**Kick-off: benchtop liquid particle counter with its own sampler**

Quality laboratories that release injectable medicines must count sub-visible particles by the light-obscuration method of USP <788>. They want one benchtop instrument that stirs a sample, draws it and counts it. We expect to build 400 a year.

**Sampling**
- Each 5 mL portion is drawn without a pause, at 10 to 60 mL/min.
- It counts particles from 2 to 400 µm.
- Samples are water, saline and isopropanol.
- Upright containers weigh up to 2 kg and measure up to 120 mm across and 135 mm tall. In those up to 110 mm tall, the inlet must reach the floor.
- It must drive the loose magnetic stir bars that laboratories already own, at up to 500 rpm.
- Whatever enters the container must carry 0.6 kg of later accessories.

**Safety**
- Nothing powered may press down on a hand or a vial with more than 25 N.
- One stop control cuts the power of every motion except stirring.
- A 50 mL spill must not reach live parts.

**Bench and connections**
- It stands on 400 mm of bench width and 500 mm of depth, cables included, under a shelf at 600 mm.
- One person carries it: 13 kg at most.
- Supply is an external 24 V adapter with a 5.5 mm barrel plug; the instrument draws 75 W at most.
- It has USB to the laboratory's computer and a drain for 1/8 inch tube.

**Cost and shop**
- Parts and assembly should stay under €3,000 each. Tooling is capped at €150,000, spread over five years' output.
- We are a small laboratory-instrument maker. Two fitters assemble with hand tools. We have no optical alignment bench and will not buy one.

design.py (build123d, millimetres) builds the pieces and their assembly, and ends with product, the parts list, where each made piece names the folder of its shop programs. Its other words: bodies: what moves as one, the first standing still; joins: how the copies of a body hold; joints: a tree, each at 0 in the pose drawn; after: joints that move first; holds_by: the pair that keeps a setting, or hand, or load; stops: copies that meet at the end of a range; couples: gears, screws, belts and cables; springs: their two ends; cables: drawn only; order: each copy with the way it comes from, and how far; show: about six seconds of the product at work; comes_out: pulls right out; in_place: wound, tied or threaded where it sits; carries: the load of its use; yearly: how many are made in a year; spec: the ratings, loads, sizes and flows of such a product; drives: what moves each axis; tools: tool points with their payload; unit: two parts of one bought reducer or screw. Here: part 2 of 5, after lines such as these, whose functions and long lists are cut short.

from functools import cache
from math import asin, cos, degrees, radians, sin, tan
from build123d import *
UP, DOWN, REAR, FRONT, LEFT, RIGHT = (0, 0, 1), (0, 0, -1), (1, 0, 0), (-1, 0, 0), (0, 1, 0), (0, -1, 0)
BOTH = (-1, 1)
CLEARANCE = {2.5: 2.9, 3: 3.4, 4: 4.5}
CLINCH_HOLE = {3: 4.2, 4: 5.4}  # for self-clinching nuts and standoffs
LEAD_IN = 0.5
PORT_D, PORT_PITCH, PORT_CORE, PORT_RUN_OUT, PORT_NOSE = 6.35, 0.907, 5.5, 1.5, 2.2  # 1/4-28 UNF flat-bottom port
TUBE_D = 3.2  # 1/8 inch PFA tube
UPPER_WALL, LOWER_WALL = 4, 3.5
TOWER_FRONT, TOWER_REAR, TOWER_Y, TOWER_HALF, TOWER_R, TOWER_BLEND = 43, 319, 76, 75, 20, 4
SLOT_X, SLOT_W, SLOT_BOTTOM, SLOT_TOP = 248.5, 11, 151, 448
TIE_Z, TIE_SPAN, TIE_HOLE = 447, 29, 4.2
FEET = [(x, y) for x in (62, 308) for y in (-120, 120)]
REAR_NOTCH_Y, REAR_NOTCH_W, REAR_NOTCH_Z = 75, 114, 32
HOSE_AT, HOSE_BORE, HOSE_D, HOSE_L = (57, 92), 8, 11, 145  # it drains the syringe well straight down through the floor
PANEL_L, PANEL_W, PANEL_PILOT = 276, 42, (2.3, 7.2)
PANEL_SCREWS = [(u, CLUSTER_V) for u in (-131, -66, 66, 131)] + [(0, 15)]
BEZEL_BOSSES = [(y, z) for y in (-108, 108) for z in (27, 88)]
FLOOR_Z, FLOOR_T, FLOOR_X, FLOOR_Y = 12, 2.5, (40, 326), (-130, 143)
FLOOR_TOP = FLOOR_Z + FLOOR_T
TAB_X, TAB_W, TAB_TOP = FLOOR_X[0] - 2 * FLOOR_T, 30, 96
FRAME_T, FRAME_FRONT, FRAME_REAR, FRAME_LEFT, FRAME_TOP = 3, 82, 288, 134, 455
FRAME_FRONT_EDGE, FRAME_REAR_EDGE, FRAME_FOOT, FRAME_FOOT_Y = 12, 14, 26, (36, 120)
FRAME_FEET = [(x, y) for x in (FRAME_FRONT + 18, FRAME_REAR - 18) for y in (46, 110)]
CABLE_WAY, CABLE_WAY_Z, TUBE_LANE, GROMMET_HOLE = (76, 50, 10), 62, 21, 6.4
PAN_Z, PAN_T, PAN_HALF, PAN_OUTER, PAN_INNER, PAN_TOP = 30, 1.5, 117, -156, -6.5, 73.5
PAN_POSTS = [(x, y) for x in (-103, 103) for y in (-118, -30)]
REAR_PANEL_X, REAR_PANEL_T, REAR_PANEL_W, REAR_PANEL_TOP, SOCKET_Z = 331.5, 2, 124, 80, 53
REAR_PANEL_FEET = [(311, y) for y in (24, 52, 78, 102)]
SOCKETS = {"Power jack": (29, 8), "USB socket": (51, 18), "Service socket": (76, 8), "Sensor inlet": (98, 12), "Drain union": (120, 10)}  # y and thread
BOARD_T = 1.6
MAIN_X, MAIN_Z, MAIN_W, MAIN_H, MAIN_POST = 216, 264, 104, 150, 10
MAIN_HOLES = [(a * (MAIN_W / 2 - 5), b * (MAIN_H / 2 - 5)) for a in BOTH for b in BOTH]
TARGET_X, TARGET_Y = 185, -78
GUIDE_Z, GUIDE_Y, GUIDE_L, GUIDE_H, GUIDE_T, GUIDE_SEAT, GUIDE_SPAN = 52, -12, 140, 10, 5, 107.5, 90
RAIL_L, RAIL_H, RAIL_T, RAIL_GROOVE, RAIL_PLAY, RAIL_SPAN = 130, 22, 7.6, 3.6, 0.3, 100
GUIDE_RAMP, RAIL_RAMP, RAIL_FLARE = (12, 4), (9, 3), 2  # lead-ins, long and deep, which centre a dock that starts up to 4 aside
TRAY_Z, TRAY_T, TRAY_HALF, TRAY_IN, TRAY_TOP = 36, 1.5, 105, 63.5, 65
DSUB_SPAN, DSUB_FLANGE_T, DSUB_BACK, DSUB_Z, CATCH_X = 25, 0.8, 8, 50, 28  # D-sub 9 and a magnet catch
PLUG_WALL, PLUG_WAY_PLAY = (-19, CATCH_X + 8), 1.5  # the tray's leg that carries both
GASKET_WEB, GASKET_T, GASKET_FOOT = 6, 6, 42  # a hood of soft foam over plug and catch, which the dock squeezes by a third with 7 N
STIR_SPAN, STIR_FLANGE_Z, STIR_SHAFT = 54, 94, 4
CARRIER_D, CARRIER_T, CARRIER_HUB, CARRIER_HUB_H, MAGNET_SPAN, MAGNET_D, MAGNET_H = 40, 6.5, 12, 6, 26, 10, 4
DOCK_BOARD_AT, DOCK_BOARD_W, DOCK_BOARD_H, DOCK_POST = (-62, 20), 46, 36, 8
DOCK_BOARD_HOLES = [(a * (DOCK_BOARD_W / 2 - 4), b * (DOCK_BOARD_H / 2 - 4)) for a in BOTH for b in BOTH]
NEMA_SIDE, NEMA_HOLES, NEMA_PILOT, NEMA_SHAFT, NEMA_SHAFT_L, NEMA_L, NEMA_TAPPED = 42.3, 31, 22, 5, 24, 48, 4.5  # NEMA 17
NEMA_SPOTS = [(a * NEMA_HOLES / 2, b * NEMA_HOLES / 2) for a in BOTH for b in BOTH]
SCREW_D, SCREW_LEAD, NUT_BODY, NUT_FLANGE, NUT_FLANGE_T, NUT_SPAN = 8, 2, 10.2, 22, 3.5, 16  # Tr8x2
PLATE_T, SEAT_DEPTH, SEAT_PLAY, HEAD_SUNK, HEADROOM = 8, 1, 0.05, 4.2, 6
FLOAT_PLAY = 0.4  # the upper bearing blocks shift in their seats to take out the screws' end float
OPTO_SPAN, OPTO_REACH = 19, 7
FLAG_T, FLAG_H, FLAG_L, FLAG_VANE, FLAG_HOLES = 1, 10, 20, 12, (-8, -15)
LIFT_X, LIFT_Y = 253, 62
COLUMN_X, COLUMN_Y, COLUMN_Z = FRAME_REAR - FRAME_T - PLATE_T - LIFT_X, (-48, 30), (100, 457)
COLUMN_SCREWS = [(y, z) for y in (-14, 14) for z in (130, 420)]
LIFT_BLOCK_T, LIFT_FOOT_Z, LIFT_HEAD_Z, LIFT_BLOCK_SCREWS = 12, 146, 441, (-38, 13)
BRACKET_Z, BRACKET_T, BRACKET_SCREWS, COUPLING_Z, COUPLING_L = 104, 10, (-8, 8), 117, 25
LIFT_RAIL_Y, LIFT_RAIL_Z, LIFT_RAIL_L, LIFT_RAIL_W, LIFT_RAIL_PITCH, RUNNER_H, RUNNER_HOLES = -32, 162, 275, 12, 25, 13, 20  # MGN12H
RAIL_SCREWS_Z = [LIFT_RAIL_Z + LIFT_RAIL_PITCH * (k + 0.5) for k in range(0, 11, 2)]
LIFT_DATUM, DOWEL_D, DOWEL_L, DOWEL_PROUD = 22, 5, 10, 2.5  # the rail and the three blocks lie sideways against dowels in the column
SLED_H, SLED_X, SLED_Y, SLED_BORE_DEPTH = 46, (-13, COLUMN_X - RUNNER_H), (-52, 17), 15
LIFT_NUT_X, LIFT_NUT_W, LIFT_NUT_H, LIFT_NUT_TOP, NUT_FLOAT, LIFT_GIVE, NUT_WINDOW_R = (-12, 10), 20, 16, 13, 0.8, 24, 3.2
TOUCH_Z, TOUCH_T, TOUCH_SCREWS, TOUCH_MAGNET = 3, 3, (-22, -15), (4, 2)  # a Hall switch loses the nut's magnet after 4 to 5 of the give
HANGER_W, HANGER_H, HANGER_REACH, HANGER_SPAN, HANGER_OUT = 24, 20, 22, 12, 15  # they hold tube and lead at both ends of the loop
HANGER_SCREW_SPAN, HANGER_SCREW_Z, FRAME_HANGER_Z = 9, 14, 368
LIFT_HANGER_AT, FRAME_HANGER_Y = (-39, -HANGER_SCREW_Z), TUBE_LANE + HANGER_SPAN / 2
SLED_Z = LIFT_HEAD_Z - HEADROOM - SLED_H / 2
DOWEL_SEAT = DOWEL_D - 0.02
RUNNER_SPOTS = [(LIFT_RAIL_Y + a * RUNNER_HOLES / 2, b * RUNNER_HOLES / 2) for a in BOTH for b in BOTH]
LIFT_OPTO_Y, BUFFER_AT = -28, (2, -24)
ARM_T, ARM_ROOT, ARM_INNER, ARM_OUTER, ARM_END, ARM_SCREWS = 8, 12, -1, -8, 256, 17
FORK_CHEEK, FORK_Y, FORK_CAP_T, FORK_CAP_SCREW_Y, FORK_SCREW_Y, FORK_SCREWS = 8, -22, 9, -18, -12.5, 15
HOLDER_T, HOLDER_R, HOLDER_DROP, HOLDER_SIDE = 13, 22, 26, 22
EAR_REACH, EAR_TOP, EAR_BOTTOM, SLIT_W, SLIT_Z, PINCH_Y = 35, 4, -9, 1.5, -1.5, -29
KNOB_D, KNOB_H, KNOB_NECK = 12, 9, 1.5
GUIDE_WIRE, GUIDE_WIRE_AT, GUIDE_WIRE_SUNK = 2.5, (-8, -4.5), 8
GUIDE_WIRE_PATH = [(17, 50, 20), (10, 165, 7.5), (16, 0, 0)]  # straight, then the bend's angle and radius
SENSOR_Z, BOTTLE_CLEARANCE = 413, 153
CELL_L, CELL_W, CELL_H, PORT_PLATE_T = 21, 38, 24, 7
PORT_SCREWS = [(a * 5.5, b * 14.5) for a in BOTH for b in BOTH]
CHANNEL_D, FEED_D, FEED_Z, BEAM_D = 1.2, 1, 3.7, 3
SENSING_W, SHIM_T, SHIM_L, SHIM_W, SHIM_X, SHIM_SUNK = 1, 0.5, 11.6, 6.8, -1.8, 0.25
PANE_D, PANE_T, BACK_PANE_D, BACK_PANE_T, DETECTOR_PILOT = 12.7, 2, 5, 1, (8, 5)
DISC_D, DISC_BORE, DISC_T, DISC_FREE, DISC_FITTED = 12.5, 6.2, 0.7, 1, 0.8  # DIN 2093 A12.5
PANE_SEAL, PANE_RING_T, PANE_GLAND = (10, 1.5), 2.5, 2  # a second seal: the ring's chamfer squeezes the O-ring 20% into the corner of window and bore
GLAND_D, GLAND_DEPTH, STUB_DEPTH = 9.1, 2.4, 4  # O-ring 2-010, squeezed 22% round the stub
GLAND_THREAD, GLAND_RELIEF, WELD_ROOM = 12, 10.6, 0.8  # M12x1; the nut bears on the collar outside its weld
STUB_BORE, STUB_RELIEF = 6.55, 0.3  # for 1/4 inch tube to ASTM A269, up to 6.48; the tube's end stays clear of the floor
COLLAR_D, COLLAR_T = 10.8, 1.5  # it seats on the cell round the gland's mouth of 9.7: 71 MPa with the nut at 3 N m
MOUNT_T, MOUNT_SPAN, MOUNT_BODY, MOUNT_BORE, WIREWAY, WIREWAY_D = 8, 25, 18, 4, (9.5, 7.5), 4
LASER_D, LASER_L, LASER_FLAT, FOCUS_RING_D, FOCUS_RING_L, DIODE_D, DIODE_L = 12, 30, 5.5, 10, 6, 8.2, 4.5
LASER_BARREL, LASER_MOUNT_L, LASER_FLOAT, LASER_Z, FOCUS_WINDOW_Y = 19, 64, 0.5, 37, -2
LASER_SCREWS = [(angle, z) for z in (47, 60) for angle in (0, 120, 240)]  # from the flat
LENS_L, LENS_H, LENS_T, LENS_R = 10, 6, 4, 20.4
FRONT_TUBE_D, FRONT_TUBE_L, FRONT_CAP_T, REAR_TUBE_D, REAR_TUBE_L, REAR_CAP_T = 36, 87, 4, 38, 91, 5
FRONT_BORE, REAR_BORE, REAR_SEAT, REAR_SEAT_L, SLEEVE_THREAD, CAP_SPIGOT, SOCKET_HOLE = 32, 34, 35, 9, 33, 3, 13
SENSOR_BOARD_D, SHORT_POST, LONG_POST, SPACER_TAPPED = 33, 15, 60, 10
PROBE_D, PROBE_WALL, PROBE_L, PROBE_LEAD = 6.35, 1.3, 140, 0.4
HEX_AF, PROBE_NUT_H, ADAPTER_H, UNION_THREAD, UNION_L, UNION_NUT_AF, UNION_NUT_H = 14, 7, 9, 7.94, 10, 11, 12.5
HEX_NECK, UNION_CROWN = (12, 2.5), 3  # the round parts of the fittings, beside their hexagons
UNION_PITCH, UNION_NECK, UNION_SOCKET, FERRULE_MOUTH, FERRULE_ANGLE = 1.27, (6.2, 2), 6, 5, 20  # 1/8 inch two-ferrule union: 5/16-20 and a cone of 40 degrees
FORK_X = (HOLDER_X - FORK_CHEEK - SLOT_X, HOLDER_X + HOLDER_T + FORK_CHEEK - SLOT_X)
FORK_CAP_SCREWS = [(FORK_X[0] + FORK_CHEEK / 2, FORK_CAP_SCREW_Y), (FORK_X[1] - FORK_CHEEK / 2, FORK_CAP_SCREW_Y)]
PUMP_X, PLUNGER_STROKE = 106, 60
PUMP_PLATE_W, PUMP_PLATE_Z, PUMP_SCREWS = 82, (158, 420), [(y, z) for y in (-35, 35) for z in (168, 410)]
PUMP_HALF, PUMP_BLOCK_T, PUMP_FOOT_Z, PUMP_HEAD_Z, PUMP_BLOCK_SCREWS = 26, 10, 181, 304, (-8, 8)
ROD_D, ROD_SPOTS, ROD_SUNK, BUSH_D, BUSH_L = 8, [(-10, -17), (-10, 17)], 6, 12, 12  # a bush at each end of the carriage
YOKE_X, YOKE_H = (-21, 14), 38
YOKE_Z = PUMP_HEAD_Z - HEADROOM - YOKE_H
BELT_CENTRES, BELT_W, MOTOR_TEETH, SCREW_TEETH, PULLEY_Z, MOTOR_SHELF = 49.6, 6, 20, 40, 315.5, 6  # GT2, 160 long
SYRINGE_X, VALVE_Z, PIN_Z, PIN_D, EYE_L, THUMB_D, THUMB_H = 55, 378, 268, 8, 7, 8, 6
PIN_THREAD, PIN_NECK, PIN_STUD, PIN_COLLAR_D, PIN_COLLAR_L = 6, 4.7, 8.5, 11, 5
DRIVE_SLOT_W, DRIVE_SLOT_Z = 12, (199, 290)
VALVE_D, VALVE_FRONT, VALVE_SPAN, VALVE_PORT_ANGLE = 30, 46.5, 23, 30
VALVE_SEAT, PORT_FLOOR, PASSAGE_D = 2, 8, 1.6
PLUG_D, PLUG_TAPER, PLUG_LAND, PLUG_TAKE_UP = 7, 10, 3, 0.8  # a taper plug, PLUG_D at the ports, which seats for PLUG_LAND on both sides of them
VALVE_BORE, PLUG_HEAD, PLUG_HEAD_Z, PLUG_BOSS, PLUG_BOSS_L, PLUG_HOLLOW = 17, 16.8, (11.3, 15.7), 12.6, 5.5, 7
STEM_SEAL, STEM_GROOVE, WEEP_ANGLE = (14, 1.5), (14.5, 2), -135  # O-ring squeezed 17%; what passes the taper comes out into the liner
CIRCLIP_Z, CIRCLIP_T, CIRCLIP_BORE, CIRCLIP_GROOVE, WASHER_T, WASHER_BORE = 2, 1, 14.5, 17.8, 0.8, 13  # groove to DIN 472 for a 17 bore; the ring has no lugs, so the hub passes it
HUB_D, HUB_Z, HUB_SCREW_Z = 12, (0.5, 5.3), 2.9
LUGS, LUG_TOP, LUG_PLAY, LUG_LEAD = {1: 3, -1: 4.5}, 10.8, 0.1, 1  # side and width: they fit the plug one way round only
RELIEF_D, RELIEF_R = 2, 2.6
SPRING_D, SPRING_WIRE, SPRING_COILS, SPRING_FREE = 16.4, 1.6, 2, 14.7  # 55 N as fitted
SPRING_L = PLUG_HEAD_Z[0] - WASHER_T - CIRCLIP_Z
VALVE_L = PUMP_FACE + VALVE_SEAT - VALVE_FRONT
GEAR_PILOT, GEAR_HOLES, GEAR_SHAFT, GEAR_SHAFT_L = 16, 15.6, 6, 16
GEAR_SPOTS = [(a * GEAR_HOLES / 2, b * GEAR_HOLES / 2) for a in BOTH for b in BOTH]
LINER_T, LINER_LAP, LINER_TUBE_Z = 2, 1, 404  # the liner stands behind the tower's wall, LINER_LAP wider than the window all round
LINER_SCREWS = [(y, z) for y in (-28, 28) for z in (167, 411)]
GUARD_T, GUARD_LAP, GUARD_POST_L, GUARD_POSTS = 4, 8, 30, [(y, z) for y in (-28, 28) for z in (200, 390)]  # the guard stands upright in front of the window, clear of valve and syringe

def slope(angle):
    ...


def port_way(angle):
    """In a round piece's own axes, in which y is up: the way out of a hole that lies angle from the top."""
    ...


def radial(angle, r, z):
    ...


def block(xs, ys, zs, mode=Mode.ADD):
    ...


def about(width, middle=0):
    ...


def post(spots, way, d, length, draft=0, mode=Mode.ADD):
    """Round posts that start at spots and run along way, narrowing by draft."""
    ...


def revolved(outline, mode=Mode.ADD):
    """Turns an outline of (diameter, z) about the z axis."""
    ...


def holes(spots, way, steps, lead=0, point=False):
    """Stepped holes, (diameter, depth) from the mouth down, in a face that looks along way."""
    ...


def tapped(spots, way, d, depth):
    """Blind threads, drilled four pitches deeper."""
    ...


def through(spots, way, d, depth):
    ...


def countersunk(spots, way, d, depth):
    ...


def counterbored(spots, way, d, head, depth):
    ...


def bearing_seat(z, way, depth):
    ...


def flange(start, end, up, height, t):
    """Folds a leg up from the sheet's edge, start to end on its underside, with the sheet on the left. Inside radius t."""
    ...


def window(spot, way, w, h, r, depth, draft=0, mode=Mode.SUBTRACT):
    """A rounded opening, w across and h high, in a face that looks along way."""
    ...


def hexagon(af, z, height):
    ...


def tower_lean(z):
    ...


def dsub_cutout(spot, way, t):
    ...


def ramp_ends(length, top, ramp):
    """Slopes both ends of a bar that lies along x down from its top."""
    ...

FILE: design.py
def make_dock_guide():
    with BuildPart() as guide:
        with BuildSketch() as bar:
            Rectangle(GUIDE_L, GUIDE_H)
            chamfer(bar.vertices(), 2.5)
        extrude(amount=GUIDE_T)
        ramp_ends(GUIDE_L, GUIDE_T, GUIDE_RAMP)
        holes([(x, 0, GUIDE_T) for x in about(GUIDE_SPAN)], UP, [(CLEARANCE[3], GUIDE_T)], lead=1.8)
    return guide.part


def make_bay_rail():
    floor = RAIL_T - RAIL_GROOVE
    with BuildPart() as rail:
        block(about(RAIL_L), about(RAIL_H), (0, RAIL_T))
        with BuildSketch(Plane.XY.offset(floor)):
            end, mouth, half = RAIL_L / 2, RAIL_L / 2 - RAIL_RAMP[0], (GUIDE_H + RAIL_PLAY) / 2
            flank = [(end, half + RAIL_FLARE), (mouth, half), (-mouth, half), (-end, half + RAIL_FLARE)]
            Polygon(*flank, *[(-x, -y) for x, y in flank], align=None)
        extrude(amount=RAIL_GROOVE, mode=Mode.SUBTRACT)
        ramp_ends(RAIL_L, RAIL_T, RAIL_RAMP)
        holes([(x, 0, floor) for x in about(RAIL_SPAN)], UP, [(CLEARANCE[3], floor)], lead=1.8)
    return rail.part


def make_socket_gasket():
    """In the bay socket's axes. It is open below, so that nothing can stand in it."""
    way, high = PLUG_WALL[1] - PLUG_WALL[0] + 2 * PLUG_WAY_PLAY, TRAY_TOP - GASKET_FOOT
    with BuildPart() as gasket:
        with BuildSketch() as hood:
            with Locations((sum(PLUG_WALL) / 2, GASKET_FOOT - DSUB_Z)):
                Rectangle(way + 2 * GASKET_WEB, high + GASKET_WEB, align=(Align.CENTER, Align.MIN))
                fillet(hood.vertices().group_by(Axis.Y)[-1], GASKET_WEB)
                Rectangle(way, high, align=(Align.CENTER, Align.MIN), mode=Mode.SUBTRACT)
        extrude(amount=GASKET_T)
    return gasket.part


def make_magnet_carrier():
    top = CARRIER_HUB_H + CARRIER_T
    with BuildPart() as carrier:
        revolved([(0, 0), (CARRIER_HUB - 1, 0), (CARRIER_HUB, 0.5), (CARRIER_HUB, CARRIER_HUB_H), (CARRIER_D, CARRIER_HUB_H), (CARRIER_D, top - 0.5), (CARRIER_D - 1, top), (0, top)])
        holes([(0, 0, 0)], DOWN, [(STIR_SHAFT + 0.02, top)], lead=0.3)
        holes([(x, 0, top) for x in about(MAGNET_SPAN)], UP, [(MAGNET_D + 0.1, MAGNET_H)], lead=0.3)
        through([(CARRIER_HUB / 2, 0, CARRIER_HUB_H / 2)], REAR, 3, CARRIER_HUB / 2)
    return carrier.part


# ---------------------------------------------------------------- chassis

def make_floor_plate():
    with BuildPart() as plate:
        with BuildSketch(Plane.XY.offset(FLOOR_Z)) as blank:
            with Locations((FLOOR_X[0], FLOOR_Y[0])):
                Rectangle(FLOOR_X[1] - FLOOR_X[0], FLOOR_Y[1] - FLOOR_Y[0], align=Align.MIN)
            fillet(blank.vertices(), 4)
            with Locations((TARGET_X, -70)):
                RectangleRounded(150, 80, 12, mode=Mode.SUBTRACT)
        extrude(amount=FLOOR_T)
        for y in {y for y, z in BEZEL_BOSSES}:
            flange((FLOOR_X[0], y + TAB_W / 2, FLOOR_Z), (FLOOR_X[0], y - TAB_W / 2, FLOOR_Z), UP, TAB_TOP - FLOOR_Z, FLOOR_T)
        through([(TAB_X, y, z) for y, z in BEZEL_BOSSES], FRONT, CLEARANCE[4], FLOOR_T)
        through([(*HOSE_AT, FLOOR_TOP)], UP, HOSE_D + 5, FLOOR_T)
        through([(x, y, FLOOR_TOP) for x, y in FEET + FRAME_FEET], UP, CLINCH_HOLE[4], FLOOR_T)
        through([(x, y, FLOOR_TOP) for x, y in REAR_PANEL_FEET] + [(TARGET_X + x, y, FLOOR_TOP) for x, y in PAN_POSTS], UP, CLINCH_HOLE[3], FLOOR_T)
    return plate.part


def make_frame():
    t = FRAME_T
    low, front, rear = FLOOR_TOP + 2 * t, FRAME_FRONT + 2 * t, FRAME_REAR - 2 * t
    with BuildPart() as frame:
        block((front, rear), (FRAME_LEFT - t, FRAME_LEFT), (low, FRAME_TOP))
        flange((front, FRAME_LEFT, FRAME_TOP), (front, FRAME_LEFT, low), RIGHT, FRAME_LEFT - FRAME_FRONT_EDGE, t)
        flange((rear, FRAME_LEFT, low), (rear, FRAME_LEFT, FRAME_TOP), RIGHT, FRAME_LEFT - FRAME_REAR_EDGE, t)
        flange((FRAME_FRONT, FRAME_FOOT_Y[0], low), (FRAME_FRONT, FRAME_FOOT_Y[1], low), REAR, FRAME_FOOT, t)
        flange((FRAME_REAR, FRAME_FOOT_Y[1], low), (FRAME_REAR, FRAME_FOOT_Y[0], low), FRONT, FRAME_FOOT, t)
        window((FRAME_FRONT, TOWER_Y, 288), FRONT, 2 * PUMP_HALF + 4, 224, 3, t)  # for the pump
        window((FRAME_FRONT, TOWER_Y, CABLE_WAY_Z), FRONT, *CABLE_WAY, t)
        window((FRAME_REAR, TOWER_Y, CABLE_WAY_Z), REAR, *CABLE_WAY, t)
        through([(FRAME_FRONT, TUBE_LANE, LINER_TUBE_Z)], FRONT, GROMMET_HOLE, t)
        through([(FRAME_FRONT, y, FRAME_HANGER_Z + HANGER_SCREW_Z) for y in about(HANGER_SCREW_SPAN, FRAME_HANGER_Y)], FRONT, CLINCH_HOLE[3], t)
        window((132, FRAME_LEFT, 240), LEFT, 50, 340, 12, t)
        window((MAIN_X, FRAME_LEFT, 115), LEFT, 80, 90, 12, t)
        through([(x, y, FLOOR_TOP) for x, y in FRAME_FEET], DOWN, CLEARANCE[4], t)
        through([(FRAME_FRONT, TOWER_Y + y, z) for y, z in PUMP_SCREWS], FRONT, CLEARANCE[4], t)
        through([(FRAME_REAR, LIFT_Y + y, z) for y, z in COLUMN_SCREWS], REAR, CLEARANCE[4], t)
        through([(MAIN_X + x, FRAME_LEFT, MAIN_Z + z) for x, z in MAIN_HOLES], LEFT, CLINCH_HOLE[3], t)
    return frame.part


RAIL_Y = PAN_INNER - 13 - RAIL_L / 2


@cache
def make_bay_pan():
    """Its outer edge is open, and drips into the gutter of the lower housing."""
    half, inner, height = PAN_HALF - PAN_T, PAN_INNER - PAN_T, PAN_TOP - PAN_Z
    with BuildPart() as pan:
        block((-half, half), (PAN_OUTER, inner), (PAN_Z, PAN_Z + PAN_T))
        flange((half, PAN_OUTER, PAN_Z), (half, inner - 1, PAN_Z), UP, height, PAN_T)
        flange((-half, inner - 1, PAN_Z), (-half, PAN_OUTER, PAN_Z), UP, height, PAN_T)
        flange((half - 1, inner, PAN_Z), (1 - half, inner, PAN_Z), UP, height, PAN_T)
        through([(x, y, PAN_Z) for x, y in PAN_POSTS], DOWN, CLEARANCE[3], PAN_T)
        for side in BOTH:
            through([(side * PAN_HALF, y, GUIDE_Z) for y in about(RAIL_SPAN, RAIL_Y)], (-side, 0, 0), CLINCH_HOLE[3], PAN_T)
        dsub_cutout((0, PAN_INNER, DSUB_Z), RIGHT, PAN_T)
    return pan.part


def make_corner_seal():
    """The sealant that closes one of the pan's two inner corners."""
    with BuildPart() as seal:
        block((PAN_HALF - 4, PAN_HALF + PAN_T), (PAN_INNER - 4, PAN_INNER + PAN_T), (PAN_Z, PAN_TOP))
        add(make_bay_pan(), mode=Mode.SUBTRACT)
    return seal.part


def make_tube_hanger():
    """x = 0 lies on its wall, and z = 0 is the underside of the shelf, which takes two grommets."""
    t = FRAME_T
    with BuildPart() as hanger:
        block((2 * t, HANGER_REACH), about(HANGER_W), (0, t))
        flange((2 * t, HANGER_W / 2, 0), (2 * t, -HANGER_W / 2, 0), UP, HANGER_H, t)
        through([(HANGER_OUT, y, t) for y in about(HANGER_SPAN)], UP, GROMMET_HOLE, t)
        through([(0, y, HANGER_SCREW_Z) for y in about(HANGER_SCREW_SPAN)], FRONT, CLEARANCE[3], t)
    return hanger.part


def make_rear_panel():
    t, (right, left) = REAR_PANEL_T, about(REAR_PANEL_W, REAR_NOTCH_Y)
    with BuildPart() as panel:
        block((REAR_PANEL_X - t, REAR_PANEL_X), (right, left), (FLOOR_TOP + 2 * t, REAR_PANEL_TOP))
        flange((REAR_PANEL_X, 110, FLOOR_TOP + 2 * t), (REAR_PANEL_X, right, FLOOR_TOP + 2 * t), FRONT, 26, t)
        through([(x, y, FLOOR_TOP) for x, y in REAR_PANEL_FEET], DOWN, CLEARANCE[3], t)
        for y, thread in SOCKETS.values():
            through([(REAR_PANEL_X, y, SOCKET_Z)], REAR, thread + 0.3, t)
    return panel.part


def make_flag():
    with BuildPart() as flag:
        block((0, FLAG_T), (-FLAG_L, -1.5 * FLAG_T), (-FLAG_H, 0))
        flange((0, -1.5 * FLAG_T, -FLAG_H), (0, -1.5 * FLAG_T, 0), REAR, FLAG_VANE, FLAG_T)
        through([(0, y, -FLAG_H / 2) for y in FLAG_HOLES], FRONT, CLEARANCE[3], FLAG_T)
    return flag.part


def circuit_board(w, h, spots):
    with BuildPart() as board:
        with BuildSketch():
            RectangleRounded(w, h, 2) if h else Circle(w / 2)
            with Locations(spots):
                Circle(1.6, mode=Mode.SUBTRACT)
        extrude(amount=BOARD_T)
    return board.part


def make_main_board():
    return circuit_board(MAIN_W, MAIN_H, MAIN_HOLES)


def make_panel_board():
    return circuit_board(PANEL_L, PANEL_W, PANEL_SCREWS)


def make_dock_board():
    return circuit_board(DOCK_BOARD_W, DOCK_BOARD_H, DOCK_BOARD_HOLES)


def make_sensor_board():
    return circuit_board(SENSOR_BOARD_D, 0, [(0, y) for y in about(MOUNT_SPAN)])


# ---------------------------------------------------------------- lift

BLOCK_BACK = COLUMN_X + SEAT_DEPTH
LIFT_SEATS = [(BRACKET_Z, BRACKET_T, BRACKET_SCREWS), (LIFT_FOOT_Z, LIFT_BLOCK_T, LIFT_BLOCK_SCREWS), (LIFT_HEAD_Z, LIFT_BLOCK_T, LIFT_BLOCK_SCREWS)]
LIFT_SEAT_SCREWS = [(COLUMN_X + PLATE_T, y, z + t / 2) for z, t, ys in LIFT_SEATS for y in ys]
DOWELS = [(LIFT_DATUM + DOWEL_D / 2, z + t / 2) for z, t, _ in LIFT_SEATS] + [(LIFT_RAIL_Y - (LIFT_RAIL_W + DOWEL_D) / 2, z) for z in (RAIL_SCREWS_Z[0], RAIL_SCREWS_Z[-1])]
LIFT_OPTO_X = SLED_X[0] - OPTO_REACH
TIE_Y = TOWER_Y - TOWER_HALF + UPPER_WALL + tower_lean(LIFT_HEAD_Z + LIFT_BLOCK_T)


def slab(xs, ys, t, rounded_end=0):
    """A block on z = 0 whose corners at the free end are rounded."""
    with BuildSketch() as plan:
        with Locations((xs[0], ys[0])):
            Rectangle(xs[1] - xs[0], ys[1] - ys[0], align=Align.MIN)
        fillet(plan.vertices().group_by(Axis.X)[rounded_end], 3)
    extrude(plan.sketch, t)


def make_lift_column():
    back = COLUMN_X + PLATE_T
    with BuildPart() as column:
        block((COLUMN_X, back), COLUMN_Y, COLUMN_Z)
        for z, t, _ in LIFT_SEATS:
            block((COLUMN_X, BLOCK_BACK), COLUMN_Y, about(t + (FLOAT_PLAY if z == LIFT_HEAD_Z else SEAT_PLAY), z + t / 2), Mode.SUBTRACT)
        counterbored(LIFT_SEAT_SCREWS, REAR, 4, HEAD_SUNK, PLATE_T)
        through([(back, LIFT_RAIL_Y, z) for z in RAIL_SCREWS_Z], REAR, 3, PLATE_T)
        through([(back, y, z) for y, z in COLUMN_SCREWS], REAR, 4, PLATE_T)
        through([(back, y, z) for y, z in DOWELS], REAR, DOWEL_SEAT, PLATE_T)
    return column.part


def make_motor_bracket():
    with BuildPart() as bracket:
        slab((-22, BLOCK_BACK), about(2 * LIFT_DATUM), BRACKET_T)
        holes([(0, 0, 0)], DOWN, [(NEMA_PILOT + 0.05, BRACKET_T)], lead=LEAD_IN)
        counterbored([(x, y, BRACKET_T) for x, y in NEMA_SPOTS], UP, 3, BRACKET_T - MOTOR_SHELF, BRACKET_T)
        tapped([(BLOCK_BACK, y, BRACKET_T / 2) for y in BRACKET_SCREWS], REAR, 4, 10.5)
    return bracket.part


def make_lift_foot():
    with BuildPart() as foot:
        slab((-15, BLOCK_BACK), (COLUMN_Y[0], LIFT_DATUM), LIFT_BLOCK_T)
        bearing_seat(LIFT_BLOCK_T, UP, LIFT_BLOCK_T)
        tapped([(BLOCK_BACK, y, LIFT_BLOCK_T / 2) for y in LIFT_BLOCK_SCREWS], REAR, 4, 10.5)
    return foot.part


def make_lift_head():
    with BuildPart() as head:
        slab((-27, BLOCK_BACK), (TIE_Y - LIFT_Y, LIFT_DATUM), LIFT_BLOCK_T)
        bearing_seat(0, DOWN, LIFT_BLOCK_T)
        tapped([(BLOCK_BACK, y, LIFT_BLOCK_T / 2) for y in LIFT_BLOCK_SCREWS], REAR, 4, 10.5)
        tapped([(x - LIFT_X, TIE_Y - LIFT_Y, TIE_Z - LIFT_HEAD_Z) for x in about(TIE_SPAN, SLOT_X)], RIGHT, 3, 7.5)
        tapped([(LIFT_OPTO_X, y, 0) for y in about(OPTO_SPAN, LIFT_OPTO_Y)], DOWN, 3, 6)
    return head.part


def make_lift_carriage():
    with BuildPart() as carriage:
        block(SLED_X, SLED_Y, about(SLED_H))
        block(about(ARM_T + SEAT_PLAY, SLOT_X - LIFT_X), (SLED_Y[0], ARM_ROOT - LIFT_Y), about(SLED_H), Mode.SUBTRACT)
        window((SLED_X[0], 0, LIFT_NUT_TOP - (LIFT_NUT_H + LIFT_GIVE) / 2), FRONT, LIFT_NUT_W + 2 * NUT_FLOAT, LIFT_NUT_H + LIFT_GIVE, NUT_WINDOW_R, SLED_X[1] - SLED_X[0])
        through([(0, 0, SLED_H / 2)], UP, SCREW_D + 2.5, SLED_H)
        tapped([(SLED_X[0], y, TOUCH_Z) for y in TOUCH_SCREWS] + [(SLED_X[0], y, LIFT_HANGER_AT[1] + HANGER_SCREW_Z) for y in about(HANGER_SCREW_SPAN, LIFT_HANGER_AT[0])], FRONT, 3, 6)
        counterbored([(SLED_X[0], y, z) for y, z in RUNNER_SPOTS], FRONT, 3, SLED_BORE_DEPTH, SLED_X[1] - SLED_X[0])
        tapped([(SLOT_X - LIFT_X, ARM_ROOT - LIFT_Y, side * ARM_SCREWS) for side in BOTH], RIGHT, 4, 11)
        tapped([(SLED_X[0], LIFT_OPTO_Y - y, SLED_H / 2 - FLAG_H / 2) for y in FLAG_HOLES], FRONT, 3, 6)
    return carriage.part


def make_arm():
    """Its blade passes through the slot, and its fork takes the holder."""
    with BuildPart() as arm:
        block(about(ARM_T), (ARM_INNER, ARM_ROOT), about(SLED_H))
        block((FORK_X[0], ARM_END - SLOT_X), (ARM_OUTER, ARM_INNER), about(SLED_H))
        block(FORK_X, (FORK_Y, ARM_OUTER), about(SLED_H))
        block(about(HOLDER_T + 2 * SEAT_PLAY, sum(FORK_X) / 2), (FORK_Y, ARM_OUTER), about(SLED_H), Mode.SUBTRACT)
        through([(0, ARM_OUTER, side * ARM_SCREWS) for side in BOTH], RIGHT, CLEARANCE[4], ARM_ROOT - ARM_OUTER)
        through([(FORK_X[0], FORK_SCREW_Y, side * FORK_SCREWS) for side in BOTH], FRONT, CLEARANCE[3], FORK_CHEEK)
        tapped([(x, y, SLED_H / 2) for x, y in FORK_CAP_SCREWS], UP, 3, 6)
        holes([(*GUIDE_WIRE_AT, SLED_H / 2)], UP, [(GUIDE_WIRE + 0.05, GUIDE_WIRE_SUNK)], point=True)
    return arm.part


def make_fork_cap():
    with BuildPart() as cap:
        with BuildSketch():
            with Locations((sum(FORK_X) / 2, (FORK_Y + ARM_OUTER) / 2)):
                RectangleRounded(FORK_X[1] - FORK_X[0], ARM_OUTER - FORK_Y, 1)
        extrude(amount=FORK_CAP_T)
        counterbored([(x, y, FORK_CAP_T) for x, y in FORK_CAP_SCREWS], UP, 3, 4, FORK_CAP_T)
    return cap.part

def make_sensor_holder():
    """z is the sensor's axis, x runs toward the tower and y up."""
    reach = ARM_OUTER - TARGET_Y
    with BuildPart() as holder:
        with BuildSketch() as outline:
            with BuildLine():
                shoulder = (-HOLDER_R * cos(asin(EAR_TOP / HOLDER_R)), EAR_TOP)
                Polyline(shoulder, (-EAR_REACH, EAR_TOP), (-EAR_REACH, EAR_BOTTOM), (-HOLDER_SIDE, EAR_BOTTOM), (-HOLDER_SIDE, -HOLDER_DROP), (reach, -HOLDER_DROP), (reach, HOLDER_R), (0, HOLDER_R))
                RadiusArc(shoulder, (0, HOLDER_R), HOLDER_R)
            make_face()
            fillet(outline.vertices().filter_by(lambda v: -EAR_REACH < v.X < -1 and v.Y > -HOLDER_DROP), 1.6)
            fillet(outline.vertices().filter_by(lambda v: v.Y == -HOLDER_DROP or v.X == -EAR_REACH), 1)
        extrude(amount=HOLDER_T)
        holes([(0, 0, 0)], DOWN, [(REAR_TUBE_D + 0.1, HOLDER_T)], lead=LEAD_IN)
        block((-EAR_REACH, 0), about(SLIT_W, SLIT_Z), (0, HOLDER_T), Mode.SUBTRACT)
        holes([(PINCH_Y, EAR_TOP, HOLDER_T / 2)], LEFT, [(CLEARANCE[4], EAR_TOP - SLIT_Z), (4, EAR_TOP - EAR_BOTTOM)])
        tapped([(FORK_SCREW_Y - TARGET_Y, SLED_Z - SENSOR_Z + side * FORK_SCREWS, 0) for side in BOTH], DOWN, 3, 9)
    return holder.part


def thumb_screw(head_d, head_h, neck, length):
    """An M4 knurled screw; z = 0 is the face that bears."""
    with BuildPart() as screw:
        collar = [(7, 0), (7, neck)] if neck else []
        revolved([(0, -length), (3, -length), (4, 0.5 - length), (4, -1.5), (3, -1.5), (3, 0), *collar, (head_d - 1, neck), (head_d, neck + 0.5),
                  (head_d, neck + head_h - 0.5), (head_d - 1, neck + head_h), (0, neck + head_h)])
    return screw.part


def make_clamp_screw():
    return thumb_screw(KNOB_D, KNOB_H, KNOB_NECK, EAR_TOP - EAR_BOTTOM)


def make_tube_guide():
    """Rises along z and curls toward +x."""
    with BuildPart() as guide:
        with BuildLine() as path:
            at, heading = Vector(0, 0, 0), Vector(UP)
            for straight, angle, radius in GUIDE_WIRE_PATH:
                at = Line(at, at + heading * straight) @ 1
                if angle:
                    centre = at + heading.rotate(Axis.Y, 90) * radius
                    arc = [centre + (at - centre).rotate(Axis.Y, angle * k / 2) for k in range(3)]
                    ThreePointArc(*arc)
                    at, heading = arc[-1], heading.rotate(Axis.Y, angle)
        with BuildSketch():
            Circle(GUIDE_WIRE / 2)
        sweep(path=path.line)
    return guide.part


# ---------------------------------------------------------------- sensor

PANE_BORE, PANE_TOP = PANE_D + 0.1, SHIM_T + PANE_T
NOSE_L = CELL_L / 2 + SHIM_X - PANE_TOP - PANE_RING_T - 2 * DISC_FITTED
REAR_SPIGOT = REAR_TUBE_L - MOUNT_T - SHORT_POST - BOARD_T - LONG_POST - 0.5  # short of the spacers, so that the cap is drawn onto the sleeve
DETECTOR_MOUNT_L, LENS_Z = 12, 30
FOCUS_WINDOW_Z = (LASER_Z - 1, LASER_Z + FOCUS_RING_L - 1)


def make_flow_cell():
    front = (-CELL_L / 2, 0, 0)
    with BuildPart() as cell:
        Box(CELL_L, CELL_W, CELL_H)
        for side in BOTH:
            holes([(0, 0, side * CELL_H / 2)], (0, 0, side), [(GLAND_D, GLAND_DEPTH), (STUB_BORE, STUB_DEPTH + STUB_RELIEF), (CHANNEL_D, CELL_H / 2 - FEED_Z + FEED_D / 2)], lead=0.3, point=True)
            tapped([(x, y, side * CELL_H / 2) for x, y in PORT_SCREWS], (0, 0, side), 3, 6)
            tapped([(side * CELL_L / 2, y, 0) for y in about(MOUNT_SPAN)], (side, 0, 0), 3, 5.5)
        holes([front], FRONT, [(PANE_BORE, CELL_L / 2 + SHIM_X - SHIM_SUNK)], lead=0.3)
        window((SHIM_X - SHIM_SUNK, 0, 0), FRONT, SHIM_W + 0.2, SHIM_L + 0.2, SHIM_W, SHIM_SUNK)  # it keys the shim along the flow
        through([(SHIM_X, 0, 0)], FRONT, BACK_PANE_D + 0.05, BACK_PANE_T)  # the back window is bonded in flush
        through([(SHIM_X, 0, side * FEED_Z) for side in BOTH], FRONT, FEED_D, -SHIM_X)
        holes([(CELL_L / 2, 0, 0)], REAR, [(DETECTOR_PILOT[0] + 0.05, DETECTOR_PILOT[1] + 0.5), (BEAM_D, CELL_L / 2 - SHIM_X)], lead=0.3)
        through([(CELL_L / 2, *WIREWAY)], REAR, WIREWAY_D, CELL_L)
    return cell.part


def make_cell_shim():
    """Gasket and aperture; its slit runs along y from one feed hole to the other."""
    with BuildPart() as shim:
        window((0, 0, SHIM_T), UP, SHIM_W, SHIM_L, SHIM_W, SHIM_T, mode=Mode.ADD)
        window((0, 0, SHIM_T), UP, SENSING_W, 2 * FEED_Z + FEED_D, SENSING_W, SHIM_T)
    return shim.part


def make_window_ring():
    """z = 0 bears on the front window."""
    with BuildPart() as pressing:
        revolved([(MOUNT_BORE, 0), (PANE_D - 2 * PANE_GLAND, 0), (PANE_D, PANE_GLAND), (PANE_D, PANE_RING_T), (MOUNT_BORE, PANE_RING_T)])
    return pressing.part


def make_port_plate():
    with BuildPart() as plate:
        block(about(CELL_L), about(CELL_W), (0, PORT_PLATE_T))
        through([(0, 0, PORT_PLATE_T)], UP, GLAND_THREAD, PORT_PLATE_T)
        countersunk([(x, y, PORT_PLATE_T) for x, y in PORT_SCREWS], UP, 3, PORT_PLATE_T)
    return plate.part


def optics_mount(flange_d, body_d, length, wire_side, nose, nose_l):
    """z = 0 lies on the cell, in which the nose centres it."""
    revolved([(0, -nose_l), (nose - 0.6, -nose_l), (nose, 0.3 - nose_l), (nose, 0), (flange_d - 1.4, 0), (flange_d, 0.7), (flange_d, MOUNT_T - 0.7), (flange_d - 1.4, MOUNT_T),
              (body_d, MOUNT_T), (body_d, length - 0.5), (body_d - 1, length), (0, length)])
    through([(x, 0, MOUNT_T) for x in about(MOUNT_SPAN)], UP, CLEARANCE[3], MOUNT_T)
    through([(wire_side * WIREWAY[0], WIREWAY[1], MOUNT_T)], UP, WIREWAY_D, MOUNT_T)


def make_laser_mount():
    """The laser's body stops on a shoulder, and its focus ring stands free in front of it."""
    shoulder = LASER_MOUNT_L - LASER_Z - FOCUS_RING_L
    with BuildPart() as mount:
        optics_mount(SLEEVE_THREAD, LASER_BARREL, LASER_MOUNT_L, -1, PANE_BORE - 0.05, NOSE_L)
        holes([(0, 0, LASER_MOUNT_L)], UP, [(LASER_D + 2 * LASER_FLOAT, shoulder), (FOCUS_RING_D + 2 * LASER_FLOAT, LASER_MOUNT_L - FOCUS_WINDOW_Z[0]), (MOUNT_BORE, LASER_MOUNT_L + NOSE_L)], lead=0.3)
        window((0, LASER_BARREL / 2, LENS_Z + LENS_T / 2), LEFT, LENS_L + LENS_T, LENS_T + 0.1, LENS_T, (LASER_BARREL + LENS_H) / 2)  # its floor lays the lens square across the flow
        block(about(LASER_BARREL + 2), (FOCUS_WINDOW_Y, LASER_BARREL), FOCUS_WINDOW_Z, Mode.SUBTRACT)
        for angle, z in LASER_SCREWS:
            through([radial(angle, LASER_BARREL / 2, z)], port_way(angle), 3, LASER_BARREL / 2)
    return mount.part


def make_detector_mount():
    with BuildPart() as mount:
        optics_mount(REAR_SEAT - 0.1, MOUNT_BODY, DETECTOR_MOUNT_L, 1, *DETECTOR_PILOT)
        holes([(0, 0, DETECTOR_MOUNT_L)], UP, [(DIODE_D + 0.1, DIODE_L), (MOUNT_BORE, DETECTOR_MOUNT_L + DETECTOR_PILOT[1])], lead=0.3)
        through([(0, y, MOUNT_T) for y in about(MOUNT_SPAN)], UP, 3, MOUNT_T)
    return mount.part


def sleeve(d, bore, length):
    with BuildSketch() as ring:
        Circle(d / 2)
        Circle(bore / 2, mode=Mode.SUBTRACT)
    extrude(ring.sketch, length)


def make_front_sleeve():
    with BuildPart() as tube:
        sleeve(FRONT_TUBE_D, FRONT_BORE, FRONT_TUBE_L)
        through([(0, 0, 0)], DOWN, SLEEVE_THREAD, MOUNT_T + 2)  # M33x1
    return tube.part


def make_rear_sleeve():
    with BuildPart() as tube:
        sleeve(REAR_TUBE_D, REAR_BORE, REAR_TUBE_L)
        for z, way in ((0, DOWN), (REAR_TUBE_L, UP)):
            holes([(0, 0, z)], way, [(REAR_SEAT, REAR_SEAT_L)], lead=0.3)
    return tube.part


def end_cap(d, bore, t, spigot, edge):
    fit = bore - 0.1
    revolved([(0, -spigot), (fit - 1, -spigot), (fit, 0.5 - spigot), (fit, 0), (d, 0), (d, t - edge), (d - 2 * edge, t), (0, t)])


def make_front_cap():
    with BuildPart() as cap:
        end_cap(FRONT_TUBE_D, FRONT_BORE, FRONT_CAP_T, CAP_SPIGOT, 0.5)
    return cap.part


def make_rear_cap():
    with BuildPart() as cap:
        end_cap(REAR_TUBE_D, REAR_SEAT, REAR_CAP_T, REAR_SPIGOT, 1.5)
        through([(0, 0, REAR_CAP_T)], UP, SOCKET_HOLE, REAR_CAP_T + REAR_SPIGOT)
        through([(0, y, REAR_CAP_T) for y in about(MOUNT_SPAN)], UP, CLEARANCE[3], REAR_CAP_T + REAR_SPIGOT)
    return cap.part


def make_probe():
    with BuildPart() as probe:
        sleeve(PROBE_D, PROBE_D - 2 * PROBE_WALL, PROBE_L)
        chamfer(probe.edges().filter_by(GeomType.CIRCLE).group_by(SortBy.RADIUS)[-1], PROBE_LEAD)
    return probe.part


def make_probe_collar():
    with BuildPart() as collar:
        revolved([(0, 0), (COLLAR_D, 0), (COLLAR_D, COLLAR_T), (0, COLLAR_T)])
        holes([(0, 0, COLLAR_T)], UP, [(STUB_BORE, COLLAR_T)], lead=LEAD_IN)  # the weld fills the chamfer
    return collar.part


def chamfered_hexagon(af, z, height):
    with BuildPart() as nut:
        hexagon(af, z, height)
        edge = 0.1 * af * slope(30)
        revolved([(0, z), (af - 0.2, z), (1.2 * af - 0.2, z + edge), (1.2 * af - 0.2, z + height - edge), (af - 0.2, z + height), (0, z + height)], Mode.INTERSECT)
    add(nut.part)


def make_probe_nut():
    """z = 0 is the port plate's face."""
    tip = COLLAR_T - PORT_PLATE_T
    with BuildPart() as nut:
        chamfered_hexagon(HEX_AF, 0.5 + HEX_NECK[1], PROBE_NUT_H - HEX_NECK[1])
        post([(0, 0, 0.5)], UP, *HEX_NECK)
        revolved([(0, tip), (GLAND_RELIEF, tip), (GLAND_THREAD, tip + 0.7), (GLAND_THREAD, -1), (GLAND_RELIEF, -1), (GLAND_RELIEF, 0.5), (0, 0.5)])  # M12x1
        holes([(0, 0, tip)], DOWN, [(STUB_BORE, PROBE_NUT_H + PORT_PLATE_T)], lead=WELD_ROOM)
    return nut.part


def make_outlet_adapter():
    """z = 0 is the port plate's face. It seats on the cell, as the probe's collar does."""
    face, tip, top = -PORT_PLATE_T, -PORT_PLATE_T - STUB_DEPTH, ADAPTER_H + UNION_L
    (neck, relief), socket = UNION_NECK, TUBE_D + 0.1
    with BuildPart() as adapter:
        chamfered_hexagon(HEX_AF, HEX_NECK[1], ADAPTER_H - HEX_NECK[1])
        post([(0, 0, 0.5)], UP, HEX_NECK[0], HEX_NECK[1] - 0.5)
        revolved([(0, tip), (PROBE_D - 2 * PROBE_LEAD, tip), (PROBE_D, tip + PROBE_LEAD), (PROBE_D, face), (COLLAR_D, face), (GLAND_THREAD, face + 0.6), (GLAND_THREAD, -1),
                  (GLAND_RELIEF, -1), (GLAND_RELIEF, 0.5), (0, 0.5)])  # M12x1
        revolved([(0, ADAPTER_H), (neck, ADAPTER_H), (neck, ADAPTER_H + relief), (UNION_THREAD, ADAPTER_H + relief), (UNION_THREAD, top - 0.85), (UNION_THREAD - 1.7, top), (0, top)])
        holes([(0, 0, top)], UP, [(socket, UNION_SOCKET), (2, top - tip)])
        post([(0, 0, top)], DOWN, FERRULE_MOUTH, (FERRULE_MOUTH - socket) / 2 / slope(FERRULE_ANGLE), FERRULE_ANGLE, Mode.SUBTRACT)
    return adapter.part


# ---------------------------------------------------------------- syringe pump

PUMP_BLOCK_FRONT = FRAME_FRONT - SEAT_DEPTH - PUMP_X
PUMP_SEAT_SCREWS = [(y, z + PUMP_BLOCK_T / 2) for z in (PUMP_FOOT_Z, PUMP_HEAD_Z) for y in PUMP_BLOCK_SCREWS]
PUMP_OPTO_X = YOKE_X[1] + OPTO_REACH
PIN_L = PUMP_X + YOKE_X[0] - SYRINGE_X - EYE_L / 2
PORT_Z = VALVE_L - (SYRINGE_X - VALVE_FRONT)
PORT_ANGLES = (-VALVE_PORT_ANGLE, VALVE_PORT_ANGLE, 180)
WEEP_Z = PLUG_HEAD_Z[1]


def taper(z):
    """A point of the outline that the valve's plug and its seat share."""
    return PLUG_D + 2 * (PORT_Z - z) * slope(PLUG_TAPER), z


def make_pump_plate():
    with BuildPart() as plate:
        block((0, PLATE_T), about(PUMP_PLATE_W), PUMP_PLATE_Z)
        for z, play in ((PUMP_FOOT_Z, SEAT_PLAY), (PUMP_HEAD_Z, FLOAT_PLAY)):
            block((PLATE_T - SEAT_DEPTH, PLATE_T), about(PUMP_PLATE_W), about(PUMP_BLOCK_T + play, z + PUMP_BLOCK_T / 2), Mode.SUBTRACT)
        window((0, 0, sum(DRIVE_SLOT_Z) / 2), FRONT, DRIVE_SLOT_W, DRIVE_SLOT_Z[1] - DRIVE_SLOT_Z[0], DRIVE_SLOT_W / 2, PLATE_T)
        holes([(0, 0, VALVE_Z)], FRONT, [(VALVE_D + 0.1, VALVE_SEAT), (7, PLATE_T)], lead=LEAD_IN)
        holes([(PLATE_T, 0, VALVE_Z)], REAR, [(GEAR_PILOT + 0.05, 2)], lead=0.3)
        counterbored([(VALVE_SEAT, y, VALVE_Z + z) for y, z in GEAR_SPOTS], FRONT, 2.5, 2.8, PLATE_T)
        counterbored([(0, y, z) for y, z in PUMP_SEAT_SCREWS], FRONT, 4, HEAD_SUNK, PLATE_T)
        through([(0, y, VALVE_Z) for y in about(VALVE_SPAN)] + [(0, y, z) for y, z in LINER_SCREWS + GUARD_POSTS], FRONT, 3, PLATE_T)
        through([(0, y, z) for y, z in PUMP_SCREWS], FRONT, 4, PLATE_T)
    return plate.part


def pump_block(rear, z, way, rod_seat):
    slab((PUMP_BLOCK_FRONT, rear), about(2 * PUMP_HALF), PUMP_BLOCK_T, -1)
    bearing_seat(z, way, PUMP_BLOCK_T)
    holes([(x, y, z) for x, y in ROD_SPOTS], way, [(ROD_D + 0.02, rod_seat), (4, PUMP_BLOCK_T)], lead=0.3)
    tapped([(PUMP_BLOCK_FRONT, y, PUMP_BLOCK_T / 2) for y in PUMP_BLOCK_SCREWS], FRONT, 4, 10.5)


def make_pump_foot():
    with BuildPart() as foot:
        pump_block(YOKE_X[1], PUMP_BLOCK_T, UP, ROD_SUNK)
    return foot.part


def make_pump_head():
    with BuildPart() as head:
        pump_block(BELT_CENTRES + 23, 0, DOWN, ROD_SUNK + FLOAT_PLAY)
        block(about(46, BELT_CENTRES), about(2 * PUMP_HALF), (0, PUMP_BLOCK_T - MOTOR_SHELF), Mode.SUBTRACT)
        window((BELT_CENTRES, 0, PUMP_BLOCK_T), UP, NEMA_PILOT + 2.1, NEMA_PILOT + 0.1, NEMA_PILOT / 2 + 0.05, PUMP_BLOCK_T)  # slots tension the belt
        for x, y in NEMA_SPOTS:
            window((BELT_CENTRES + x, y, PUMP_BLOCK_T), UP, CLEARANCE[3] + 2, CLEARANCE[3], CLEARANCE[3] / 2, PUMP_BLOCK_T)
        tapped([(PUMP_OPTO_X, y, 0) for y in about(OPTO_SPAN)], DOWN, 3, 6)
    return head.part


def make_pump_carriage():
    with BuildPart() as carriage:
        slab(YOKE_X, about(2 * PUMP_HALF), YOKE_H)
        holes([(0, 0, 0)], DOWN, [(NUT_BODY + 0.1, YOKE_H)], lead=LEAD_IN)
        tapped([(0, y, 0) for y in about(NUT_SPAN)], DOWN, 3, 7.5)
        for z, way in ((0, DOWN), (YOKE_H, UP)):
            holes([(x, y, z) for x, y in ROD_SPOTS], way, [(BUSH_D, YOKE_H)], lead=LEAD_IN)
        tapped([(YOKE_X[0], 0, PIN_Z - YOKE_Z)], FRONT, PIN_THREAD, PIN_STUD + 1)
        tapped([(YOKE_X[1], y, YOKE_H - FLAG_H / 2) for y in FLAG_HOLES], REAR, 3, 6)
    return carriage.part


def make_drive_pin():
    with BuildPart() as pin:
        revolved([(0, -PIN_STUD), (PIN_NECK, -PIN_STUD), (PIN_THREAD, 0.7 - PIN_STUD), (PIN_THREAD, -1.5), (PIN_NECK, -1.5), (PIN_NECK, 0), (PIN_COLLAR_D, 0), (PIN_COLLAR_D, PIN_COLLAR_L),
                  (PIN_D, PIN_COLLAR_L + 1.5), (PIN_D, PIN_L - 0.3), (PIN_D - 0.6, PIN_L), (0, PIN_L)])
        tapped([(0, 0, PIN_L)], UP, 4, 8)
        for side in BOTH:  # spanner flats
            block((side * 3.5, side * PIN_D), about(PIN_D), (PIN_L - 12, PIN_L - 6), Mode.SUBTRACT)
    return pin.part


def make_plunger_screw():
    return thumb_screw(THUMB_D, THUMB_H, 0, EYE_L + 6)


def make_valve_body():
    """z = 0 is the back; y is up. The seat runs on past the plug, which follows it as it beds in."""
    shoulder, floor = PLUG_HEAD_Z[1] + PLUG_TAKE_UP, PORT_Z + PLUG_LAND + PLUG_TAKE_UP
    with BuildPart() as valve:
        revolved([(0, 0), (VALVE_D - 1, 0), (VALVE_D, 0.5), (VALVE_D, VALVE_L - 0.5), (VALVE_D - 1, VALVE_L), (0, VALVE_L)])
        holes([(0, 0, 0)], DOWN, [(VALVE_BORE, shoulder)], lead=0.3)
        post([(0, 0, CIRCLIP_Z)], DOWN, CIRCLIP_GROOVE, CIRCLIP_T + 0.1, mode=Mode.SUBTRACT)
        revolved([(0, shoulder), taper(shoulder), taper(floor), (0, floor)], Mode.SUBTRACT)
        through([(x, 0, VALVE_L) for x in about(VALVE_SPAN)], UP, 3.2, VALVE_L)
        for angle in PORT_ANGLES:
            way = port_way(angle)
            holes([Vector(way) * VALVE_D / 2 + Vector(0, 0, PORT_Z)], way, [(PORT_D, VALVE_D / 2 - PORT_FLOOR - PORT_RUN_OUT), (PORT_CORE, VALVE_D / 2 - PORT_FLOOR), (PASSAGE_D, VALVE_D / 2)])
        holes([radial(PORT_ANGLES[2], RELIEF_R, shoulder)], DOWN, [(RELIEF_D, floor - shoulder)], point=True)  # the relief's groove, from the syringe's passage to the tip
        way = port_way(WEEP_ANGLE)
        through([Vector(way) * VALVE_D / 2 + Vector(0, 0, WEEP_Z)], way, PASSAGE_D, (VALVE_D - PLUG_HEAD) / 2 + 0.2)
    return valve.part


def lug_prism(side, outline, mode):
    """Runs half an outline of (width, z), mirrored about x = 0, from the axis outward along y."""
    with BuildSketch(Plane.XZ) as profile:
        Polygon(*[(w / 2, z) for w, z in outline], *[(-w / 2, z) for w, z in outline[::-1]], align=None)
    extrude(profile.sketch, PLUG_HEAD, dir=(0, side, 0), mode=mode)


def make_valve_plug():
    (head, front), (root, width) = PLUG_HEAD_Z, STEM_GROOVE
    back, groove, seat_start, tip = head - PLUG_BOSS_L, about(width, (head + front) / 2), taper(PORT_Z - PLUG_LAND), taper(PORT_Z + PLUG_LAND)
    with BuildPart() as plug:
        revolved([(0, head), (PLUG_HOLLOW, head), (PLUG_HOLLOW, back), (PLUG_BOSS, back), (PLUG_BOSS, head), (PLUG_HEAD, head), (PLUG_HEAD, groove[0]), (root, groove[0]), (root, groove[1]),
                  (PLUG_HEAD, groove[1]), (PLUG_HEAD, front), (seat_start[0], front), seat_start, tip, (0, tip[1])])
        for side, w in LUGS.items():
            lug_prism(side, [(w + LUG_PLAY + 2 * LUG_LEAD, back), (w + LUG_PLAY, back + LUG_LEAD), (w + LUG_PLAY, head)], Mode.SUBTRACT)
        for angle in PORT_ANGLES[1:]:
            way = port_way(angle)
            holes([Vector(way) * PLUG_D + Vector(0, 0, PORT_Z)], way, [(PASSAGE_D, PLUG_D + 0.3)], point=True)
    return plug.part


def make_valve_hub():
    """Its two unequal lugs turn the plug, and leave it free to move along its axis."""
    back, front = HUB_Z
    with BuildPart() as hub:
        for side, w in LUGS.items():
            lug_prism(side, [(w, front), (w, LUG_TOP - LUG_LEAD), (w - 2 * LUG_LEAD, LUG_TOP)], Mode.ADD)
        post([(0, 0, front)], UP, HUB_D, LUG_TOP - front, mode=Mode.INTERSECT)
        post([(0, 0, back)], UP, HUB_D, front - back)
        holes([(0, 0, back)], DOWN, [(GEAR_SHAFT + 0.02, LUG_TOP - back)], lead=0.3)
        through([(HUB_D / 2, 0, HUB_SCREW_Z)], REAR, 3, HUB_D / 2)
    return hub.part


def make_valve_washer():
    """The plug's head turns on it, and the spring stands still."""
    with BuildPart() as washer:
        sleeve(PLUG_HEAD - 0.1, WASHER_BORE, WASHER_T)
    return washer.part


def make_valve_spring():
    with BuildPart() as spring:
        sleeve(SPRING_D, SPRING_D - 2 * SPRING_WIRE, SPRING_L)
    return spring.part


# ---------------------------------------------------------------- bought parts

HEADS = {"ISO4762": {2.5: (4.5, 2.5, 2), 3: (5.5, 3, 2.5), 4: (7, 4, 3)}, "ISO7380": {3: (5.7, 1.65, 2), 4: (7.6, 2.2, 2.5)},
         "ISO10642": {3: (6.72, 1.86, 2), 4: (8.96, 2.48, 2.5)}, "ISO4026": {3: (3, 0, 1.5)}, "TAPPING": {2.9: (5.5, 2.4, 2)}}  # diameter, height, key


def designation(name):
    kind, size = name.split()
    d, _, length = size.lstrip("M").partition("x")
    return kind, float(d), float(length or 0)


@cache
def make_standard(name):
    """A screw, nut, insert, standoff, dowel, magnet or buffer by its designation."""
    kind, d, length = designation(name)
    with BuildPart() as part:
        if kind in HEADS:
            head, high, key = HEADS[kind][d]
            shank = [(0, -length), (0.76 * d, -length), (d, 0.12 * d - length)]
            if kind == "ISO4762":
                revolved([*shank, (d, 0), (head, 0), (head, 0.9 * high), (0.9 * head, high), (0, high)])
            elif kind == "ISO10642":
                revolved([*shank, (d, -high), (head, 0), (0, 0)])
            elif kind == "ISO4026":
                revolved([*shank, (d, 0), (0, 0)])
            else:
                revolved([*shank, (d, 0), (head, 0), (head, 0.15 * high), (0.91 * head, 0.4 * high), (0.72 * head, 0.75 * high), (0.45 * head, high), (0, high)])
            with BuildSketch(Plane.XY.offset(high * (kind != "ISO10642"))):
                RegularPolygon(key / 2, 6, major_radius=False)
            extrude(amount=-0.45 * d, mode=Mode.SUBTRACT)
        elif kind == "INSERT":
            revolved([(d, 0), (d + 1, 0), (d + 1, -length), (d, -length)])
        elif kind == "STANDOFF":
            revolved([(d, 0), (CLINCH_HOLE[d], 0), (CLINCH_HOLE[d], length), (d, length)])
        elif kind == "CLINCH":
            body = {3: 6.3, 4: 7.9}[d]
            revolved([(d, -0.9), (CLINCH_HOLE[d], -0.9), (CLINCH_HOLE[d], 0), (body, 0), (body, d / 2), (d, d / 2)])
        elif kind == "ISO4032":
            chamfered_hexagon(5.5, 0, 2.4)
            through([(0, 0, 0)], DOWN, d, 2.4)
        elif kind == "ISO2338":
            revolved([(0, 0), (0.8 * d, 0), (d, 0.1 * d), (d, length - 0.1 * d), (0.8 * d, length), (0, length)])
        elif kind == "MAGNET":
            revolved([(0, 0), (d - 0.3, 0), (d, 0.2), (d, length - 0.2), (d - 0.3, length), (0, length)])
        else:
            revolved([(0, 0), (d, 0), (0.84 * d, -length), (0, -length)])
    return part.part


def turned_part(outline):
    with BuildPart() as part:
        revolved(outline)
    return part.part


def ring(bore, d, z0, z1):
    return turned_part([(bore, z0), (d, z0), (d, z1), (bore, z1)])


def make_o_ring(bore, cord):
    with BuildPart() as seal:
        Torus((bore + cord) / 2, cord / 2)
    return seal.part


def flat(r, zs):
    block((r, r + 5), about(10), zs, Mode.SUBTRACT)


def knurled(d, flutes, z, height):
    with BuildSketch(Plane.XY.offset(z)) as grip:
        Circle(d / 2)
        with PolarLocations(d / 2 + 0.1, flutes):
            RegularPolygon(0.45, 4, mode=Mode.SUBTRACT)
    extrude(grip.sketch, height)


def motor_case(side, z, length):
    with BuildSketch(Plane.XY.offset(z)) as square:
        Rectangle(side, side)
        chamfer(square.vertices(), side / 10)
    extrude(square.sketch, -length)


@cache
def make_stator(encoder):
    """NEMA 17; z = 0 is its flange, and its socket looks along +x."""
    with BuildPart() as stator:
        motor_case(NEMA_SIDE, 0, NEMA_L)
        post([(0, 0, 0)], UP, NEMA_PILOT, 2)
        revolved([(0, 2), (NEMA_SHAFT + 0.06, 2), (NEMA_SHAFT + 0.06, -9), (26, -9), (26, 9 - NEMA_L), (NEMA_SHAFT + 0.06, 9 - NEMA_L), (NEMA_SHAFT + 0.06, 2 - NEMA_L), (0, 2 - NEMA_L)], Mode.SUBTRACT)
        through([(x, y, 0) for x, y in NEMA_SPOTS], UP, 3, NEMA_TAPPED)
        block((0, NEMA_SIDE / 2 + 6), about(16), (-NEMA_L, 1.9 - NEMA_L))
        block((NEMA_SIDE / 2, NEMA_SIDE / 2 + 6), about(16), (-NEMA_L, 9 - NEMA_L))
        if encoder:
            post([(0, 0, -NEMA_L)], DOWN, 30, 14)
            block((0, 22), about(15), (-NEMA_L - 13, -NEMA_L - 5))
    return stator.part


def make_rotor():
    with BuildPart() as rotor:
        revolved([(0, NEMA_SHAFT_L), (NEMA_SHAFT - 1, NEMA_SHAFT_L), (NEMA_SHAFT, NEMA_SHAFT_L - 0.5), (NEMA_SHAFT, -9.1), (25.7, -9.1), (25.7, 9.1 - NEMA_L), (NEMA_SHAFT, 9.1 - NEMA_L), (NEMA_SHAFT, 3 - NEMA_L), (0, 3 - NEMA_L)])
        flat(2, (6, NEMA_SHAFT_L))
    return rotor.part
